We build a rack-mounted network switch and need a six-port shielded cage for SFP+ (10 Gb/s) modules, with light pipes to the front panel. It guides, holds and earths the modules, and carries the light of LEDs on our board to the panel.

1. Volume is 200,000 a year. This is a middle-priced part: cost matters, but not above a sound latch and shield.
2. Six ports in one row to SFF-8432 and SFF-8433, each opening 14.00 × 8.95 mm, at 14.25 mm pitch. Their lower face is 0.5 mm above our board.
3. Our board starts 10 mm behind the ports' mouth. Each port's connector is 11.2 wide, 9.2 long and 5.4 mm high, and starts 38.4 mm behind the mouth.
4. We fit the cage after soldering, without further heat. The board can have plated holes of 1.05 ±0.05 mm where needed. Nothing may reach more than 3 mm below its top.
5. The bezel lies 4.2 to 5.2 mm behind the mouth. Its 86.7 × 10.4 mm opening is centred on the ports, and the cage must earth to all four sides of it.
6. A module has a wedge-shaped post underneath, 2.65 wide, 2.6 long and 0.65 mm high (0.75 at most), with its straight face 2.5 mm behind the mouth. Its release slider pushes down on a latch at most 5.1 mm wide.
7. A latched module holds at 90 N and lets go by 170 N. It goes in with 18 N at most and, released, comes out with 12.5 N at most.
8. Two lights a port. LEDs, up to 0.8 mm high, sit 52 mm behind the mouth, 5 mm either side of the port's centre. The 1.5 mm bezel holes are 2.5 mm either side, 13.4 mm above the board.
9. Each module gives off 1.5 W in air at 1.5 m/s. Air holes are at most 3 mm across. Service is at −40 to 85 °C.
10. At most 16 mm above the board, 62 mm front to back and 35 g.

**Design reasoning**

**A quarter of a millimetre between ports**

The pitch is 14.25 mm and each opening takes 14.00, so 0.25 mm is left between neighbours. Six separate cages would need two walls in that space, each 0.125 mm thick. I choose one body with five shared dividers of 0.25 mm sheet. It is 6 × 14.25 + 0.25 = 85.75 mm wide, which leaves 0.475 mm a side in the bezel.

The ports' lower face is 0.5 mm above the board. A 0.25 mm floor therefore has 0.25 mm of air under it, and the roof's top comes to 9.70 mm. The gap to the bezel is 0.475 mm above and below as well. The connectors end 47.6 mm behind the mouth. I put the inside of the rear cover at 48.55 mm, which makes the cage 48.8 mm long. The floor stops at 30.2 mm, well short of the connectors, so the cage can come down over them.

I could wrap roof, walls and floor from one sheet. But the floor has to carry the latches, which need a hard spring alloy, and that alloy wants inside bend radii of two to three thicknesses. The roof's corners are bent at 0.2 mm, less than one thickness. So I split them. Shell, dividers, rear cover and the light pipes' clips are nickel silver, which needs no plating on its cut edges. The floor is nickel-plated C51000 phosphor bronze in spring temper, with a yield of 650 MPa.

**A latch that must dip below the board**

Each latch is a tongue cut from the floor, 5.1 mm wide, rooted 12 mm behind the mouth and rising at 7 degrees. Its crest stands 1.3 mm over the floor, and a 50 degree lip leads the module onto it. A triangular window takes the post, with 0.35 mm to spare either side. Its straight front edge, 2.2 mm behind the mouth, blocks the post's face at 2.5.

Release sets the travel. The window's edge stands 1.20 mm over the floor. For a module lying on the floor it must drop 1.20 + 0.65 = 1.85 mm, or 1.95 mm for the highest post. In the first case the crest moves about 2.0 mm. If the root were clamped dead, the stress would be 3Etδ/2L² = 3 × 110,000 × 0.25 × 2.0 / (2 × 10.45²) = 755 MPa, which is too much. The floor round the root must bend too, so the slots run on to 12.6 mm. I estimate 400 to 520 MPa with that give, and up to 550 MPa for the highest post, still to be tested. A tongue rooted at 8 mm would leave more of the nose whole, but its stress would be (10.45/6.45)² = 2.6 times as high.

Behind each root a pressed rib stands on the board and stiffens the floor. At the window's widest point a neck of 0.67 mm is left on each side. A 90 N pull gives 90 / (2 × 0.67 × 0.25) = 269 MPa on average there, with more at the rounded corners.

**Closing the panel and the board**

Something must bridge the 0.475 mm to the bezel. Fingers cut from the 0.25 mm shell would be the cheapest. With 3.1 mm from the start of the ramp to the crest and 0.4 mm of deflection, they would see 3 × 110,000 × 0.25 × 0.4 / (2 × 3.1²) = 1,700 MPa even at bronze's modulus. The same sum at 0.08 mm gives 550 MPa. So two separate springs of 0.08 mm nickel-plated bronze wrap the nose, one from above and one from below. Their bowed fingers stand 0.88 mm proud and press with about 0.5 N each. The upper spring has four fingers a port, the lower has two, and each has one on either side. The lower spring is open for 8 mm under each tongue, so that the tongue can dip.

Fitting without heat calls for press-fit pins. I use 56, each with an eye between two beams. They are 1.3 mm wide over the eye and 2.5 mm long, and shoulders stop them on the board. At 10 Gb/s the signal's fundamental is near 5 GHz, with a wavelength of 60 mm, and a twentieth of that is 3 mm. Behind the floor, the shoulders of the dividers' pins therefore stand 3 mm apart, and those of the rear cover 2.75 mm. Thirty small fingers at the floor's rear edge press on the board as well.

Ten holes of 2 mm over each port let air through the roof.

**Twelve lights over the roof**

The light has to rise behind the cage, run forward and close in from 10 to 5 mm spacing. One moulding for all twelve paths would save handling, but its outer feet would be 38 mm from the middle. Polycarbonate grows about 48 × 10⁻⁶ per kelvin more than the roof, so 65 K moves them 0.12 mm, and their pegs have 0.05 mm a side. I make one twin pipe a port, whose feet are only 2.5 mm off centre.

The rails are 2 mm square and taper to 1.2 mm round tips. The jog turns by 27 degrees, so light along the axis meets its wall at 63 degrees from the normal, beyond polycarbonate's critical angle of 39. Toes between the rails slide under clips, and 0.2 mm pegs drop into roof holes to stop the pipe sliding back. Clips bent up from the roof would be the cheapest, but they would leave cuts of 2.3 × 5 mm, and air holes may be 3 mm across at most. So the clips are separate arches of 0.25 mm sheet, two a port, welded onto a roof that is not cut for them. That costs another die and 48 spot welds.

**Making and assembling it**

At this volume all the sheet pieces come from progressive dies. The dividers, a million a year, leave the die flat. The pipes are injection moulded with 0.6 degrees of draft on their legs. I buy strip and resin but no finished parts.

The twelve clips are welded onto the shell first. The upper spring slides onto the shell's nose, its tails under a bridge in each wall. The dividers go up into the roof's slots. The floor follows from below and snaps over four lances in the walls, then the rear cover snaps on from behind. With mandrels in the ports, the dividers' tabs are folded over and their front ends laser-welded, along with the floor's front joints and the upper spring. The lower spring goes on and is welded. The pipes come last. The customer presses on the roof between them with a ribbed tool.

**Check against the brief**

- Volume: the processes suit it. Cost: not costed.
- Ports: met, 14.00 × 8.95 mm at 14.25 mm pitch, 0.5 mm above the board. The other sizes in SFF-8432, and the pin layout against SFF-8433, have still to be checked.
- Connectors: met, with 0.95 mm behind them, 1.4 mm either side and 4.05 mm above.
- Fitting without heat: met in principle; pin forces to be tested. Pins reach 2.5 mm below the board's top, and a fully pressed lip about as far, against 3.
- Bezel contact: met on all four sides for a centred cage, with fingers pressed back 0.4 mm. They reach their yield at 0.47 mm, so the tolerances between cage and bezel must be worked out, and the fingers lengthened if these exceed 0.07 mm. Under each tongue 6.8 mm has no finger.
- Post and slider: the window takes the post and the tongue is 5.1 mm wide. Release is to be tested: with the highest post I expect almost no room between tongue and bezel edge. That gap must first be worked out with its tolerances; if it closes, the customer has to be asked for a lower edge there.
- Holding 90 N: to be tested. I expect slight local yielding at the window's corners.
- Letting go by 170 N: missed with a rigid post. I estimate 125 N with a soft post, but 190 N with a rigid one. Before the cage is released for production, the tongue must be weakened round its window until a rigid post too lets go below 170 N; by how much has to be worked out and tested, because it takes from the 90 N hold. The model's tongues are not weakened yet.
- Insertion and withdrawal forces: to be tested. The connector's own force adds to the tongue's.
- Lights: positions met, with 0.2 mm over the tallest LED. Brightness to be tested.
- Cooling: to be tested in the switch.
- Air holes: met, at 2 mm, with no cuts under the clips.
- −40 to 85 °C: to be tested. Lengthwise a pipe's feet are 18.5 mm apart, so growth takes 0.06 mm of their pegs' 0.10 mm play. Whether the other 0.04 mm covers the tolerances of pipe and roof isn't shown yet.
- Envelope and mass: met, at 14.5 mm high, 55.2 mm long and 29 g, against 16 mm, 62 mm and 35 g.

Two more weak spots remain. The outer walls have pins only every 10 mm, which leaves 8 mm gaps at the board; emissions are still to be measured in the switch, and more pins there are the first remedy if they are high. And a module pushed up against the roof feels only about 1 N from its latch, by estimate. Whether it holds 90 N in that position needs its own sum before production; if it doesn't, the tongue must press harder. A cage pressed out of its board is scrap.

design.py (build123d, millimetres) builds the pieces and their assembly, and ends with product, the parts list, where each made piece names the folder of its shop programs. Its other words: bodies: what moves as one, the first standing still; joins: how the copies of a body hold; flexible: thin and springy; order: each copy with the way it comes from, and how far; show: about six seconds of the product at work; stands: false if it is held, hung or bolted down; mounted: what a wall, door or bench holds; set: formed after fitting; bends: pressed aside as the other moves; part_of: the larger machine; limbs: a latch, tab or flap that bends as part of its piece; yearly: how many are made in a year; spec: the ratings, loads, sizes and flows of such a product.

FILE: design.py
"""1x6 ganged SFP+ cage with twin light pipes. The ports face -x, and z = 0 is the top of the host's board."""
from itertools import chain
from math import cos, radians, sin, tan

from build123d import *


# Ports: SFP+ cage to SFF-8432 and SFF-8433
PORTS, PORT_W, PORT_H, LENGTH = 6, 14, 8.95, 48.8
T, BEND_R, CORNER = 0.25, 0.2, 0.15  # sheet, inside radius of its bends, radius of punched corners
PLAY, MARGIN = 0.05, 0.2  # beside a tab, where its slot sets the port's width; at its ends, and wherever a catch must drop in
PITCH = PORT_W + T
HALF = (PORTS * PITCH + T) / 2  # outer face of a side wall
PORT_Y = [(i - (PORTS - 1) / 2) * PITCH for i in range(PORTS)]
DIVIDER_Y = [y + PITCH / 2 for y in PORT_Y[:-1]]
STANDOFF = 0.25  # underside of the floor
FLOOR = STANDOFF + T
CEILING = FLOOR + PORT_H
ROOF = CEILING + T
MID = (FLOOR + CEILING) / 2
BACK = LENGTH - T  # inner face of the rear cover
SHELL_L = BACK - BEND_R

# Eye-of-needle pins, 1.3 wide for plated holes of 1.05
PIN_L, PIN_PITCH, SHOULDER_W, EYE_Z = 2.5, 10, 2, -1.05
PIN_FLANK = [(0.35, 0, CORNER), (0.8, EYE_Z, 1.6), (0.15, -PIN_L, CORNER)]
EYE = [(0, 0.3, 0.1), (-0.48, EYE_Z, 1.3), (0, -2.2, 0.1), (0.48, EYE_Z, 1.3)]  # open up to the shoulder, between beams of 0.27
WALL_PINS = [17.3 + i * PIN_PITCH for i in range(4)]
# Behind the floor, dividers and rear cover are stitched to the board with gaps of 3 at most
DIVIDER_PINS = sorted([x - PIN_PITCH / 2 for x in WALL_PINS] + WALL_PINS[2:])
REAR_PINS = [y + i * PITCH / 3 for y in PORT_Y for i in (-1, 0, 1)]
LEG_X, LEG_W, LEG_L = 34.7, 0.5, 0.9  # plain locating leg

# Shell
VENT_D = 2
VENTS = [(11, 0), (29.3, 0), *[(15.5 + i * 9.2, side * 4) for i in range(4) for side in (-1, 1)]]
CLIP_X, CLIP_W, CLIP_HALF = (15.3, 33.8), 1.8, 2.9  # clips that arch over a light pipe's toes, welded on with two spots of 0.4 in each foot
CLIP_RUNS = [(1, 0), (1.27, 60)]  # length and slope of foot and flank; 1.1 high inside so that the toe fills
PEG_HOLE = 1.2  # under each foot of a light pipe
KEEPER_X, KEEPER_L, KEEPER_W, KEEPER_H = 10.55, 4, 1.5, 0.5  # bridge over the tails of the EMI springs
CATCH_X, CATCH_Z, CATCH_W, CATCH_L, CATCH_RISE = (15.4, 23.8), 1.9, 1.5, 0.8, 23

# Floor: spring bronze, for the latches
FLANGE_R, TONGUE_R = 0.5, 0.75  # inside radii across and along the grain
FLOOR_L, FLANGE_X, FLANGE_TOP, STEP_X, STEP_TOP = 30.2, 10, 3.1, 13, 2.3
LAP = 0.15  # box joint at the mouth, welded round: the floor reaches so far under each wall, and the wall's tenon so far into the floor
RIB_X, RIB_L, RIB_W, RIB_R = 17.1, 8, 2, 0.5  # stands on the board and stiffens the floor behind each tongue
CATCH_WINDOW_Z, CATCH_WINDOW = CATCH_Z + MARGIN / 2, (CATCH_W + 2 * MARGIN, CATCH_L + MARGIN)
PIN_SLOT_L, CUT_Y, CUT_L = SHOULDER_W + 2 * MARGIN, HALF - FLANGE_R - T, 2 * T  # slots for the wall's pins and a relief cut through the flange's bend
COMB_X, COMB_COUNT, COMB_PITCH, COMB_ROOT, COMB_TIP, COMB_DIP = 24.2, 5, 2.4, 2, 1.1, 5  # fingers that the board presses back by 0.23

# Latch: SFF-8432 tongue, for a post of 2.65 x 2.6 x 0.65 that starts 2.5 behind the mouth
TONGUE_W, NOTCH_W, CREST_X, TONGUE_RISE, LIP_L, LIP_DIP = 5.1, 6.5, 1.1, 7, 1.9, 50  # the crest stands 1.3 over the floor, the lip's edge just under the floor
ROOT_X, SLOT_END, SLOT_R, TONGUE_TRAVEL = 12, 12.6, 0.3, 11.4  # the travel frees the highest post, 0.75, of a module that lies on the floor
LATCH_WINDOW = [(2.2, -2.1, 0.3), (5.8, 0, 0.3), (2.2, 2.1, 0.3)]  # takes a post that is 0.35 off centre; round corners

# Divider: after fitting, its tabs are folded, and its key and lower tenon are welded
TAB_W, TAB_REACH, ROOF_TABS = 1.5, 1.1, (17.3, 26.3, 35.3)
KEY_X, KEY_L = 8.4, 0.45  # through the roof and the upper spring
TENON_X, TENON_L = 3, 3  # in roof and floor under the springs, to hold the front edge
FLOOR_TABS, REAR_TABS = ROOF_TABS[:2], (MID - 2.25, MID + 2.25)

# Rear cover
FLAP_X, FLAP_HALF, FLAP_TOP, FLAP_R = 43.9, 42.45, 9.3, 0.3
BARB_X, BARB_Z, BARB_L = 46.6, 4, 1.4
SIDE_BARB_W, SIDE_BARB_RISE, TOP_BARB_W, TOP_BARB_RISE = 2.3, 12, 1.2, 9

# EMI springs: a bezel from x = 4.2 to 5.2, with an opening of 86.7 x 10.4, bends each finger by 0.4 with 0.5 N
# The band at the mouth is laser-welded to the cage through its nickel, with two spots of 0.4 at each finger's root
FOIL, FOIL_R, COLLAR_L, SEAM, TAIL_X, TAIL_W = 0.08, 0.25, 9.6, 0.2, 11.6, 1.3
SLIT, SLIT_X, WINDOW_END, FINGERS, FINGER_PITCH = 0.2, 1, 6.5, 4, 3.3
FINGER_X, FINGER_RUNS = 1.6, [(1.55, 21), (1.65, 9), (0.8, -20)]  # length and slope of each facet
SIDE_FINGER_W, SIDE_FINGER_Z = 3.4, 2.3  # its middle, from the seam
RELIEF_X = 8  # the lower spring is open this far under each tongue, so that the tongue can dip in the bezel
FINGER_W = FINGER_PITCH - SLIT
WEB_Z = ROOF - MID  # both are drawn web up, about the middle of the ports

# Light pipe
AXIS_Z, RAIL, RAIL_Y, TIP_D, TIP_X, TAPER_X = 13.4, 2, 2.5, 1.2, 0.9, (7.8, 14)
JOG_X, JOG_R, ELBOW_X, ELBOW_W, ELBOW_R = (40, 45), 1, 47, 2.3, (1.2, 4.5)
INLET_X, INLET_Y, INLET_Z, PIPE_END, TIE, TIE_Z, DRAFT = 50.2, 5, 1, 54, 1.1, 5.5, 0.6
PAD_X, PAD, PAD_H = 48, 1.6, 0.1  # raised pad on the elbow
FOOT_X, FOOT_D, FOOT_DRAFT, STEM_X, STEM_L = 4, 1.8, 3, 1.9, 1.7  # x from the middle of the clips
PEG_D, PEG_L = PEG_HOLE - 2 * PLAY, T - PLAY  # a peg under each foot drops into the roof and stops short of the port
NOSE_X, CROWN_X, HEEL_X, HEEL_H, TOE_W = -1.1, -0.4, 1.1, 1.5, 2
TOE_LEAD = 0.45  # on the way in, rails and roof give by the pegs' length, with about 5 N
RAIL_TOP, RAIL_BOTTOM, LEAN = AXIS_Z + RAIL / 2, AXIS_Z - RAIL / 2, tan(radians(DRAFT))
TOE_Z, BRIDGE_W, BRIDGE_TOP = ROOF + MARGIN, 2 * RAIL_Y - RAIL, AXIS_Z + RAIL / 8  # a toe clears the roof, which is closed under it

# Slots as (middle along the divider, offset from it, length, width)
KEY_SLOT = (KEY_X, 0, TAB_W + 2 * MARGIN, T + 2 * PLAY)
TENON_SLOT = (TENON_X, 0, TENON_L + 2 * MARGIN, T + 2 * PLAY)
FOLD_SLOT = ((BEND_R - PLAY) / 2, TAB_W + 2 * MARGIN, T + BEND_R + PLAY)
ROOF_SLOTS = [TENON_SLOT, KEY_SLOT, *[(x, *FOLD_SLOT) for x in ROOF_TABS], (BARB_X, 0, BARB_L + 2 * MARGIN, TOP_BARB_W + 2 * MARGIN)]
FLOOR_SLOTS = [TENON_SLOT, *[(x, *FOLD_SLOT) for x in FLOOR_TABS], *[(x, 0, PIN_SLOT_L, T + 2 * PLAY) for x in DIVIDER_PINS[:2]]]
REAR_SLOTS = [(z, *FOLD_SLOT) for z in REAR_TABS]
BARB_WINDOW = (BARB_L + 2 * MARGIN, SIDE_BARB_W + 2 * MARGIN)

FROM_X = (Align.MIN, Align.CENTER)
ON_SHEET = (Align.MIN, Align.CENTER, Align.MIN)
IN_SHEET = (Align.CENTER, Align.CENTER, Align.MAX)


def outline(corners):
    """A face through corners (u, v) or (u, v, radius)."""
    with BuildSketch() as face:
        Polygon(*[c[:2] for c in corners], align=None)
        for radius in sorted({c[2] for c in corners if c[2:]}):
            spots = [Vector(c[:2]) for c in corners if c[2:] == (radius,)]
            fillet([v for v in face.vertices() if any((Vector(v) - s).length < 1e-6 for s in spots)], radius)
    return face.sketch


def bent(path, t=T, r=BEND_R):
    """The section of a strip along its middle line, with bends of inside radius r."""
    with BuildSketch() as section:
        with BuildLine():
            FilletPolyline(*path, radius=r + t / 2)
        trace(line_width=t)
    return section.sketch


def walk(start, runs):
    """A path from start through runs (length, direction in degrees)."""
    path = [start]
    for length, angle in runs:
        path.append((path[-1][0] + length * cos(radians(angle)), path[-1][1] + length * sin(radians(angle))))
    return path


def tab(at, width, root, tip, *radius):
    """The corners of a tab or notch on an edge that runs along +u."""
    return [(at - width / 2, root), (at - width / 2, tip, *radius), (at + width / 2, tip, *radius), (at + width / 2, root)]


def pin(at, edge):
    """The corners of a press-fit pin and its shoulder, under an edge at that height."""
    flank = [(SHOULDER_W / 2, edge), (SHOULDER_W / 2, 0, CORNER), *PIN_FLANK]
    return [(at - u, *rest) for u, *rest in flank] + [(at + u, *rest) for u, *rest in flank[::-1]]


def add_slots(slots):
    """Adds these slots to the sketch, at each divider."""
    for u, v, length, width in slots:
        with Locations(*[(u, y + v) for y in DIVIDER_Y]):
            Rectangle(length, width)


def add_lances(places, length, width, rise):
    """Lances tabs out of the sheet that lies under each place; their free ends rise toward its +x."""
    with BuildPart() as lance:
        with BuildSketch(Plane.XZ):
            add(bent(walk((-length / 2 - T, -T / 2), [(T, 0), (length, rise)])))
        extrude(amount=width / 2, both=True)
    with Locations(*places):
        Box(length, width, T, align=IN_SHEET, mode=Mode.SUBTRACT)
        add(lance.part)


CLIP_PATH = walk((-CLIP_HALF, ROOF + T / 2), CLIP_RUNS)  # one side, up to the crown
# The lower edge of a side wall, front to rear; it steps up to clear the bend of the floor
RAISED = FLOOR + FLANGE_R
WALL_EDGE = [(0, FLOOR), *tab(TENON_X, TENON_L, FLOOR, FLOOR - LAP), (FLANGE_X - MARGIN, FLOOR),
             (FLANGE_X - MARGIN, RAISED), *pin(WALL_PINS[0], RAISED), *pin(WALL_PINS[1], RAISED),
             (FLOOR_L + MARGIN, RAISED), (FLOOR_L + MARGIN, FLOOR), *tab(LEG_X, LEG_W, FLOOR, -LEG_L, CORNER),
             *pin(WALL_PINS[2], FLOOR), *pin(WALL_PINS[3], FLOOR), (SHELL_L, FLOOR)]
PEG_HOLES = [(x + FOOT_X, y + s * RAIL_Y) for x in CLIP_X for y in PORT_Y for s in (-1, 1)]


def make_shell():
    wall_top, side = CEILING - BEND_R, HALF - T / 2
    on_wall = lambda x, z: Plane((x, -HALF, z), x_dir=(0, 0, 1), z_dir=(0, -1, 0))
    with BuildPart() as keeper:
        with BuildSketch(Plane.XZ):
            top = [(-KEEPER_L / 2, 0), (KEEPER_H - KEEPER_L / 2, KEEPER_H), (KEEPER_L / 2 - KEEPER_H, KEEPER_H), (KEEPER_L / 2, 0)]
            Polygon(*[(u, v - T) for u, v in top], *top[::-1], align=None)
        extrude(amount=KEEPER_W / 2, both=True)
    with BuildPart() as shell:
        with BuildSketch(Plane.XZ.offset(HALF)):  # side wall
            add(outline([*WALL_EDGE, (SHELL_L, wall_top), (0, wall_top)]))
            with Locations(*[(x, 0) for x in WALL_PINS]):
                add(outline(EYE), mode=Mode.SUBTRACT)
            with Locations((BARB_X, BARB_Z)):
                Rectangle(*BARB_WINDOW, mode=Mode.SUBTRACT)
        extrude(amount=T, dir=(0, 1, 0))
        add_lances([on_wall(x, CATCH_Z) for x in CATCH_X], CATCH_L, CATCH_W, CATCH_RISE)
        with Locations(on_wall(KEEPER_X, MID)):
            Box(KEEPER_L, KEEPER_W, T, align=IN_SHEET, mode=Mode.SUBTRACT)
            add(keeper.part)
        mirror(about=Plane.XZ)
        with BuildSketch(Plane.YZ):  # roof and its two bends
            add(bent([(-side, wall_top - T), (-side, ROOF - T / 2), (side, ROOF - T / 2), (side, wall_top - T)]))
        extrude(amount=SHELL_L)
        with BuildSketch(Plane.XY.offset(CEILING)):
            with Locations(*[(x, y + v) for y in PORT_Y for x, v in VENTS]):
                Circle(VENT_D / 2)
            add_slots(ROOF_SLOTS)
            with Locations(*PEG_HOLES):
                Circle(PEG_HOLE / 2)
        extrude(amount=T, mode=Mode.SUBTRACT)
    return shell.part


def make_clip():
    with BuildPart() as clip:
        with BuildSketch(Plane.YZ):
            add(bent([*CLIP_PATH, *[(-y, z) for y, z in CLIP_PATH[::-1]]]))
        extrude(amount=CLIP_W / 2, both=True)
    return clip.part


TONGUE_PATH = walk((ROOT_X + T, FLOOR - T / 2), [(T, 180), (ROOT_X - CREST_X, 180 - TONGUE_RISE), (LIP_L, 180 + LIP_DIP)])
TONGUE_SLOT = [(0, NOTCH_W / 2), (SLOT_END, NOTCH_W / 2, SLOT_R), (SLOT_END, TONGUE_W / 2, SLOT_R)]  # one side, to its round end
COMB_PATH = walk((COMB_X, FLOOR - T / 2), [(2 * T, 0), (FLOOR_L - COMB_X - 2 * T, -COMB_DIP)])
COMB_Y = [(i - (COMB_COUNT - 1) / 2) * COMB_PITCH for i in range(COMB_COUNT)]
COMB_W = (COMB_COUNT + 1) * COMB_PITCH - COMB_ROOT
COMB_FINGER = [(COMB_X, -COMB_ROOT / 2), (FLOOR_L, -COMB_TIP / 2, 0.4), (FLOOR_L, COMB_TIP / 2, 0.4), (COMB_X, COMB_ROOT / 2)]
NOSE_HALF = HALF - T + LAP
NOSE_EDGE = [(0, NOSE_HALF), *tab(TENON_X, TENON_L + 2 * MARGIN, NOSE_HALF, HALF - T),  # one side, to the relief before the flange
             (FLANGE_X - CUT_L, NOSE_HALF), (FLANGE_X - CUT_L, CUT_Y), (FLANGE_X, CUT_Y)]
FLANGE_EDGE = [(FLANGE_X, STEP_TOP, CORNER), (STEP_X, STEP_TOP, 0.4), (STEP_X, FLANGE_TOP, 0.3), (FLOOR_L, FLANGE_TOP, CORNER)]


def make_floor():
    side, level = HALF + T / 2, FLOOR - T / 2
    with BuildPart() as tongue:
        with BuildSketch(Plane.XZ):
            add(bent(TONGUE_PATH, r=TONGUE_R))
        extrude(amount=TONGUE_W / 2, both=True)
        extrude(outline(LATCH_WINDOW), amount=MID, both=True, mode=Mode.SUBTRACT)
    with BuildSketch() as notch:
        add(outline([(0, 0), (ROOT_X + T, 0), (ROOT_X + T, TONGUE_W / 2), *TONGUE_SLOT[::-1]]))
        mirror(about=Plane.XZ)
    with BuildPart() as finger:
        with BuildSketch(Plane.XZ):
            add(bent(COMB_PATH, r=TONGUE_R))
        extrude(amount=COMB_ROOT / 2, both=True)
        extrude(outline(COMB_FINGER), amount=MID, both=True, mode=Mode.INTERSECT)
    with BuildPart() as rib:
        with BuildSketch():
            RectangleRounded(RIB_L + 2 * STANDOFF, RIB_W + 2 * STANDOFF, RIB_R + STANDOFF)
        extrude(amount=-STANDOFF, taper=45)
    with BuildPart() as floor:
        with BuildSketch(Plane.YZ.offset(FLANGE_X)):  # channel
            add(bent([(-side, FLANGE_TOP), (-side, level), (side, level), (side, FLANGE_TOP)], r=FLANGE_R))
        extrude(amount=FLOOR_L - FLANGE_X)
        with BuildSketch(Plane.XZ):  # outline and windows of the flanges
            add(outline([(FLOOR_L, -T), *FLANGE_EDGE[::-1], (FLANGE_X, -T)]))
            with Locations(*[(x, CATCH_WINDOW_Z) for x in CATCH_X]):
                Rectangle(*CATCH_WINDOW, mode=Mode.SUBTRACT)
        extrude(amount=HALF + T, both=True, mode=Mode.INTERSECT)
        with BuildSketch(Plane.XY.offset(STANDOFF)):  # nose
            add(outline([*[(x, -y) for x, y in NOSE_EDGE], *NOSE_EDGE[::-1]]))
        extrude(amount=T)
        with BuildSketch():
            with Locations(*[(0, y) for y in PORT_Y]):
                add(notch.sketch)
            with Locations(*[(COMB_X, y) for y in PORT_Y]):
                Rectangle(FLOOR_L - COMB_X, COMB_W, align=FROM_X)
            with Locations(*[(x, s * HALF) for x in WALL_PINS[:2] for s in (-1, 1)]):
                Rectangle(PIN_SLOT_L, 2 * (HALF - CUT_Y))
            add_slots(FLOOR_SLOTS)
        extrude(amount=RAISED, mode=Mode.SUBTRACT)
        with Locations(*[(0, y, 0) for y in PORT_Y]):
            add(tongue.part)
            with Locations(*[(0, v, 0) for v in COMB_Y]):
                add(finger.part)
            with Locations((RIB_X, 0, STANDOFF)):
                add(rib.part)
            with Locations((RIB_X, 0, FLOOR)):
                add(rib.part, mode=Mode.SUBTRACT)
    return floor.part


TAB_PATH = [(0, 0), (1.5 * T, 0), (1.5 * T, TAB_REACH)]  # out through the sheet, and over it


def divider_outline(tab_l=0):
    """The corners of a divider; its tabs stand straight out by this length."""
    tabs = lambda places, root, length: [tab(u, TAB_W, root, root + length) for u in places if length]
    lower = [pin(x, FLOOR) for x in DIVIDER_PINS] + tabs(FLOOR_TABS, FLOOR, -tab_l)
    upper = tabs(ROOF_TABS, CEILING, tab_l) + [tab(BARB_X, BARB_L + 2 * T, CEILING, CEILING - T)]
    lower += [tab(TENON_X, TENON_L, FLOOR, STANDOFF + PLAY, CORNER)]
    upper += [tab(TENON_X, TENON_L, CEILING, ROOF - PLAY, CORNER), tab(KEY_X, TAB_W, CEILING, CEILING + KEY_L, CORNER)]
    rear = [(x, z) for z, x in chain(*tabs(REAR_TABS, BACK, tab_l))]
    return [(0, FLOOR), *chain(*sorted(lower)), (BACK, FLOOR), *rear, (BACK, CEILING), *[*chain(*sorted(upper))][::-1], (0, CEILING)]


def make_divider_blank(tab_l=0):
    with BuildPart() as blank:
        with BuildSketch(Plane.XZ):
            add(outline(divider_outline(tab_l)))
            with Locations(*[(x, 0) for x in DIVIDER_PINS]):
                add(outline(EYE), mode=Mode.SUBTRACT)
        extrude(amount=T / 2, both=True)
    return blank.part


def make_divider():
    up, down = lambda x: Location((x, 0, CEILING), (0, -90, 0)), lambda x: Location((x, 0, FLOOR), (0, 90, 0))
    with BuildPart() as fold:
        extrude(bent(TAB_PATH), amount=TAB_W / 2, both=True)
    with BuildPart() as divider:
        add(make_divider_blank())
        with Locations(*map(up, ROOF_TABS), *map(down, FLOOR_TABS), *[(BACK, 0, z) for z in REAR_TABS]):
            add(fold.part)
    return divider.part


def make_rear_cover():
    wall, side, top = LENGTH - T / 2, HALF + T / 2, ROOF + T / 2
    with BuildPart() as cover:
        with BuildSketch(Plane.XY.offset(STANDOFF)):  # wall and side flaps
            add(bent([(FLAP_X, -side), (wall, -side), (wall, side), (FLAP_X, side)]))
        extrude(amount=FLAP_TOP - STANDOFF)
        with BuildSketch(Plane.XZ):  # top flap
            add(bent([(FLAP_X, top), (wall, top), (wall, FLAP_TOP)]))
        extrude(amount=FLAP_HALF, both=True)
        fillet(cover.edges().group_by(Axis.X)[0].group_by(SortBy.LENGTH)[0], FLAP_R)
        with BuildSketch(Plane.YZ.offset(BACK)):  # pins
            with Locations(*[(y, 0) for y in REAR_PINS]):
                add(outline(pin(0, STANDOFF)))
                add(outline(EYE), mode=Mode.SUBTRACT)
        extrude(amount=T)
        with BuildSketch(Plane((LENGTH, 0, 0), x_dir=(0, 0, 1), z_dir=(-1, 0, 0))):
            add_slots(REAR_SLOTS)
        extrude(amount=T, mode=Mode.SUBTRACT)
        add_lances([Plane((BARB_X, s * HALF, BARB_Z), (1, 0, 0), (0, -s, 0)) for s in (-1, 1)], BARB_L, SIDE_BARB_W, SIDE_BARB_RISE)
        add_lances([Plane((BARB_X, y, ROOF), (1, 0, 0), (0, 0, -1)) for y in DIVIDER_Y], BARB_L, TOP_BARB_W, TOP_BARB_RISE)
    return cover.part


FINGER_PATH = walk((SLIT_X, FOIL / 2), [(FINGER_X - SLIT_X, 0), *FINGER_RUNS])
FINGER_Y = [(i - (FINGERS - 1) / 2) * FINGER_PITCH for i in range(FINGERS)]
COLLAR_PATH = [(0, WEB_Z + FOIL / 2), (HALF + FOIL / 2, WEB_Z + FOIL / 2), (HALF + FOIL / 2, SEAM / 2)]


def add_fingers(places, width):
    """Slits and bows a finger out of the strip that lies on each place."""
    with BuildPart() as finger:
        with BuildSketch(Plane.XZ):
            add(bent(FINGER_PATH, FOIL, FOIL_R))
        extrude(amount=width / 2, both=True)
    with Locations(*places):
        with Locations((SLIT_X, 0, 0)):
            Box(WINDOW_END - SLIT_X, width + 2 * SLIT, FOIL, align=ON_SHEET, mode=Mode.SUBTRACT)
        add(finger.part)


def make_half_collar():
    """What both EMI springs share: a web and two legs, each with a finger and a tail."""
    with BuildPart() as collar:
        with BuildSketch(Plane.YZ):
            add(bent(COLLAR_PATH, FOIL, FOIL_R))
        extrude(amount=COLLAR_L)
        with Locations((COLLAR_L, *COLLAR_PATH[-1])):
            Box(TAIL_X - COLLAR_L, FOIL, TAIL_W, align=ON_SHEET)
        add_fingers([Plane((0, HALF, SIDE_FINGER_Z), (1, 0, 0), (0, 1, 0))], SIDE_FINGER_W)
        mirror(about=Plane.XZ)
    return collar.part

def make_upper_spring():
    with BuildPart() as spring:
        add(make_half_collar())
        add_fingers([(0, y + v, WEB_Z) for y in PORT_Y for v in FINGER_Y], FINGER_W)
        with BuildSketch(Plane.XY.offset(WEB_Z)):
            add_slots([KEY_SLOT])
        extrude(amount=FOIL, mode=Mode.SUBTRACT)
    return spring.part


def make_lower_spring():
    with BuildPart() as spring:
        add(make_half_collar())
        add_fingers([(0, y + v, WEB_Z) for y in PORT_Y for v in (FINGER_Y[0], FINGER_Y[-1])], FINGER_W)  # one each side of a tongue
        with Locations(*[(0, y, WEB_Z) for y in PORT_Y]):
            Box(RELIEF_X, NOTCH_W, FOIL, align=ON_SHEET, mode=Mode.SUBTRACT)
    return spring.part


ELBOW_BACK = [(PIPE_END, TIE_Z + TIE / 2), (PIPE_END - (RAIL_TOP - TIE_Z) * LEAN, RAIL_TOP, ELBOW_R[1])]  # from the tie bar up
STEM_FLANK = [(BRIDGE_W / 2 - (RAIL_BOTTOM - TOE_Z) * tan(radians(FOOT_DRAFT)), TOE_Z), (BRIDGE_W / 2, RAIL_BOTTOM), (BRIDGE_W / 2, RAIL_TOP)]
STEM_SECTION = [*STEM_FLANK, *[(-y, z) for y, z in STEM_FLANK[::-1]]]


def make_light_pipe():
    leg_lean, stem_lean = (RAIL_BOTTOM - INLET_Z) * LEAN, (BRIDGE_TOP - TOE_Z) * LEAN
    with BuildPart() as leg:
        with BuildSketch(Plane.XZ.offset(-INLET_Y)):
            add(outline([(ELBOW_X, RAIL_TOP), (ELBOW_X, RAIL_BOTTOM), (INLET_X, RAIL_BOTTOM, ELBOW_R[0]),
                         (INLET_X + leg_lean, INLET_Z), (PIPE_END - (TIE_Z - INLET_Z) * LEAN, INLET_Z), (PIPE_END, TIE_Z - TIE / 2), *ELBOW_BACK]))
        extrude(amount=ELBOW_W / 2, both=True)
        with BuildSketch(Plane.YZ.offset(ELBOW_X)):  # draft on its sides
            flank = [(ELBOW_W / 2 - leg_lean, INLET_Z), (ELBOW_W / 2, RAIL_BOTTOM), (ELBOW_W / 2, RAIL_TOP)]
            Polygon(*[(INLET_Y + v, z) for v, z in flank], *[(INLET_Y - v, z) for v, z in flank[::-1]], align=None)
        extrude(amount=PIPE_END - ELBOW_X, mode=Mode.INTERSECT)
        with Locations((PAD_X, INLET_Y, RAIL_TOP)):
            Box(PAD, PAD, 2 * PAD_H)
    with BuildPart() as hook:
        with BuildSketch(Plane.XZ):  # bridge between the rails, and its stem
            Polygon((STEM_X, TOE_Z), (STEM_X + STEM_L - stem_lean, TOE_Z), (STEM_X + STEM_L, BRIDGE_TOP), (STEM_X + stem_lean, BRIDGE_TOP), align=None)
        extrude(amount=BRIDGE_W / 2, both=True)
        extrude(Plane.YZ * outline(STEM_SECTION), amount=STEM_X + STEM_L, both=True, mode=Mode.INTERSECT)
        with BuildSketch(Plane.XZ):  # toe: a ramp leads its crown under the clips, and its heel stands behind them
            crown, root = CLIP_PATH[-1][1] - T / 2, STEM_X + STEM_L / 3
            Polygon((NOSE_X, TOE_Z), (root, TOE_Z), (root, ROOF + HEEL_H), (HEEL_X, ROOF + HEEL_H), (HEEL_X, crown),
                    (CROWN_X, crown), (NOSE_X, crown - TOE_LEAD), align=None)
        extrude(amount=TOE_W / 2, both=True)
    with BuildPart() as pipe:
        with BuildSketch(Plane.YZ.offset(TAPER_X[0])) as neck:  # four arcs, one for each side of the rail
            with BuildLine():
                for start in range(45, 360, 90):
                    CenterArc((RAIL_Y, AXIS_Z), TIP_D / 2, start, 90)
            make_face()
        with BuildSketch(Plane.YZ.offset(TAPER_X[1])):
            with Locations((RAIL_Y, AXIS_Z)):
                Rectangle(RAIL, RAIL)
        loft(ruled=True)
        extrude(neck.sketch, amount=TAPER_X[0] - TIP_X, dir=(-1, 0, 0))
        with BuildSketch(Plane.XY.offset(AXIS_Z)):  # rail
            add(bent([(TAPER_X[1], RAIL_Y), (JOG_X[0], RAIL_Y), (JOG_X[1], INLET_Y), (ELBOW_X, INLET_Y)], RAIL, JOG_R))
        extrude(amount=RAIL / 2, both=True)
        add(leg.part)
        with BuildSketch(Plane.XY.offset(RAIL_BOTTOM)):  # feet
            with Locations(*[(x + FOOT_X, RAIL_Y) for x in CLIP_X]):
                Circle(FOOT_D / 2)
        extrude(amount=ROOF - RAIL_BOTTOM, taper=FOOT_DRAFT)
        with Locations(*[(x + FOOT_X, RAIL_Y, ROOF) for x in CLIP_X]):
            Cylinder(PEG_D / 2, PEG_L, align=IN_SHEET)
        mirror(about=Plane.XZ)
        with Locations(*[(x, 0, 0) for x in CLIP_X]):
            add(hook.part)
        with Locations((PIPE_END + TIE / 2, 0, TIE_Z)):  # tie bar
            Box(TIE, 2 * INLET_Y + RAIL, TIE)
    return pipe.part


if __name__ == "__main__":
    board = Pos(0, 0, PIN_L)
    divider, clip, light_pipe = make_divider(), make_clip(), make_light_pipe()
    assembly = Compound(children=[
        board * make_shell(),  # Shell-1
        *[board * Pos(x, y, 0) * clip for x in CLIP_X for y in PORT_Y],  # Clip
        board * make_floor(),  # Floor-1
        *[board * Pos(0, y, 0) * divider for y in DIVIDER_Y],  # Divider
        board * make_rear_cover(),  # Rear cover-1
        board * Pos(0, 0, MID) * make_upper_spring(),  # Upper EMI spring-1
        board * Pos(0, 0, MID) * Rot(180, 0, 0) * make_lower_spring(),  # Lower EMI spring-1
        *[board * Pos(0, y, 0) * light_pipe for y in PORT_Y],  # Light pipe
    ])

DIVIDERS = [f"Divider-{i}" for i in range(1, PORTS)]
PIPES = [f"Light pipe-{i}" for i in range(1, PORTS + 1)]
CLIPS = [f"Clip-{i}" for i in range(1, len(CLIP_X) * PORTS + 1)]  # the front row, then the rear row
LATCHES = [f"latch {i}" for i in range(1, PORTS + 1)]
product = {
    "name": "1x6 ganged SFP+ cage with light pipes",
    "yearly": 200000,
    "part_of": "network switch",
    "pieces": {
        "Shell": {"folder": "shell", "material": "nickel silver", "finish": "nickel silver"},
        "Clip": {"folder": "clip", "material": "nickel silver", "finish": "nickel silver"},
        "Floor": {"folder": "floor", "material": "phosphor bronze", "finish": "#d2d4d7 nickel"},  # all bronze is C51000 in spring temper, with a yield of 650 MPa
        "Divider": {"folder": "divider", "material": "nickel silver", "finish": "nickel silver", "set": True},
        "Rear cover": {"folder": "rear_cover", "material": "nickel silver", "finish": "nickel silver"},
        "Upper EMI spring": {"folder": "upper_spring", "material": "phosphor bronze", "finish": "#d2d4d7 nickel", "flexible": True},
        "Lower EMI spring": {"folder": "lower_spring", "material": "phosphor bronze", "finish": "#d2d4d7 nickel", "flexible": True},
        "Light pipe": {"folder": "light_pipe", "material": "PC", "finish": "clear"},
    },
    "bodies": {"cage": ["Shell-1"]},
    "joins": [
        ["Floor-1", "Shell-1", "snap"],
        ["Rear cover-1", "Shell-1", "snap"],
        *[[d, other, "stake"] for d in DIVIDERS for other in ("Shell-1", "Floor-1", "Rear cover-1")],  # the tabs are folded over
        # Laser spot welds, made from outside with mandrels in the ports
        ["Floor-1", "Shell-1", "weld"],  # both box joints, from the mouth to the flanges
        *[[d, other, "weld"] for d in DIVIDERS for other in ("Shell-1", "Floor-1")],  # key and lower tenon
        ["Upper EMI spring-1", "Shell-1", "weld"],  # front band, and rear band at each divider and wall
        ["Lower EMI spring-1", "Floor-1", "weld"],
        ["Lower EMI spring-1", "Shell-1", "weld"],
        *[[c, "Shell-1", "weld"] for c in CLIPS],  # both feet
        *[[p, "Shell-1", "snap"] for p in PIPES],  # by the pegs, which the clips keep down in the roof
    ],
    # A tongue does not turn about its root: it curves along its length and with the floor behind it, and so stays over the bezel's edge
    "limbs": [{"name": name, "of": "Floor-1", "box": [[-1, y - NOTCH_W / 2 + T, -1], [ROOT_X, y + NOTCH_W / 2 - T, MID]],
               "at": [ROOT_X, y, PIN_L + FLOOR - T / 2], "axis": [0, -1, 0], "range": [0, TONGUE_TRAVEL]} for name, y in zip(LATCHES, PORT_Y)],
    "bends": [["Lower EMI spring-1", "Floor-1"]],  # at the end of its travel a tongue touches the strip under its root
    # The dividers go in with straight tabs, which are folded once the rear cover is on
    "order": [
        {"put": ["Shell-1"]},
        {"put": CLIPS, "from": [0, 0, 1], "travel": 8},
        {"put": ["Upper EMI spring-1"], "from": [-1, 0, 0], "travel": 15},
        {"put": DIVIDERS, "from": [0, 0, -1], "travel": 16},
        {"put": ["Floor-1"], "from": [0, 0, -1], "travel": 8},
        {"put": ["Rear cover-1"], "from": [1, 0, 0], "travel": 8},
        {"put": ["Lower EMI spring-1"], "path": [[COLLAR_L - TAIL_X - MARGIN, 0, 0], [0, 0, -8]]},  # up past the lips, then its tails go under the keepers
        {"put": PIPES, "path": [[CLIP_W / 2 - NOSE_X + MARGIN, 0, 0], [0, 0, 14]]},
    ],
    "show": [{"move": {name: angle for name in group}, "seconds": 0.75}
             for group in (LATCHES[:2], LATCHES[2:4], LATCHES[4:], LATCHES) for angle in (TONGUE_TRAVEL, 0)],
    "stands": False,
    "mounted": ["Shell-1", *DIVIDERS, "Rear cover-1"],  # by their pins, pressed into the host's board
    "spec": {
        "size": [55.2, 87.5, 17],
        "grams": 29,
        "mates": [["Shell-1", "SFP cage"]],
        "air": {"in": [-1, 0, 0], "watts": 9, "rise": 15},  # six modules of 1.5 W in the host's air
        "loads": [{"on": "Floor-1", "newtons": 90, "way": [-1, 0, 0], "at": [LATCH_WINDOW[0][0], PORT_Y[0], PIN_L + FLOOR - T / 2]}],  # pull on a latched module, which holds the tongue flat
    },
}
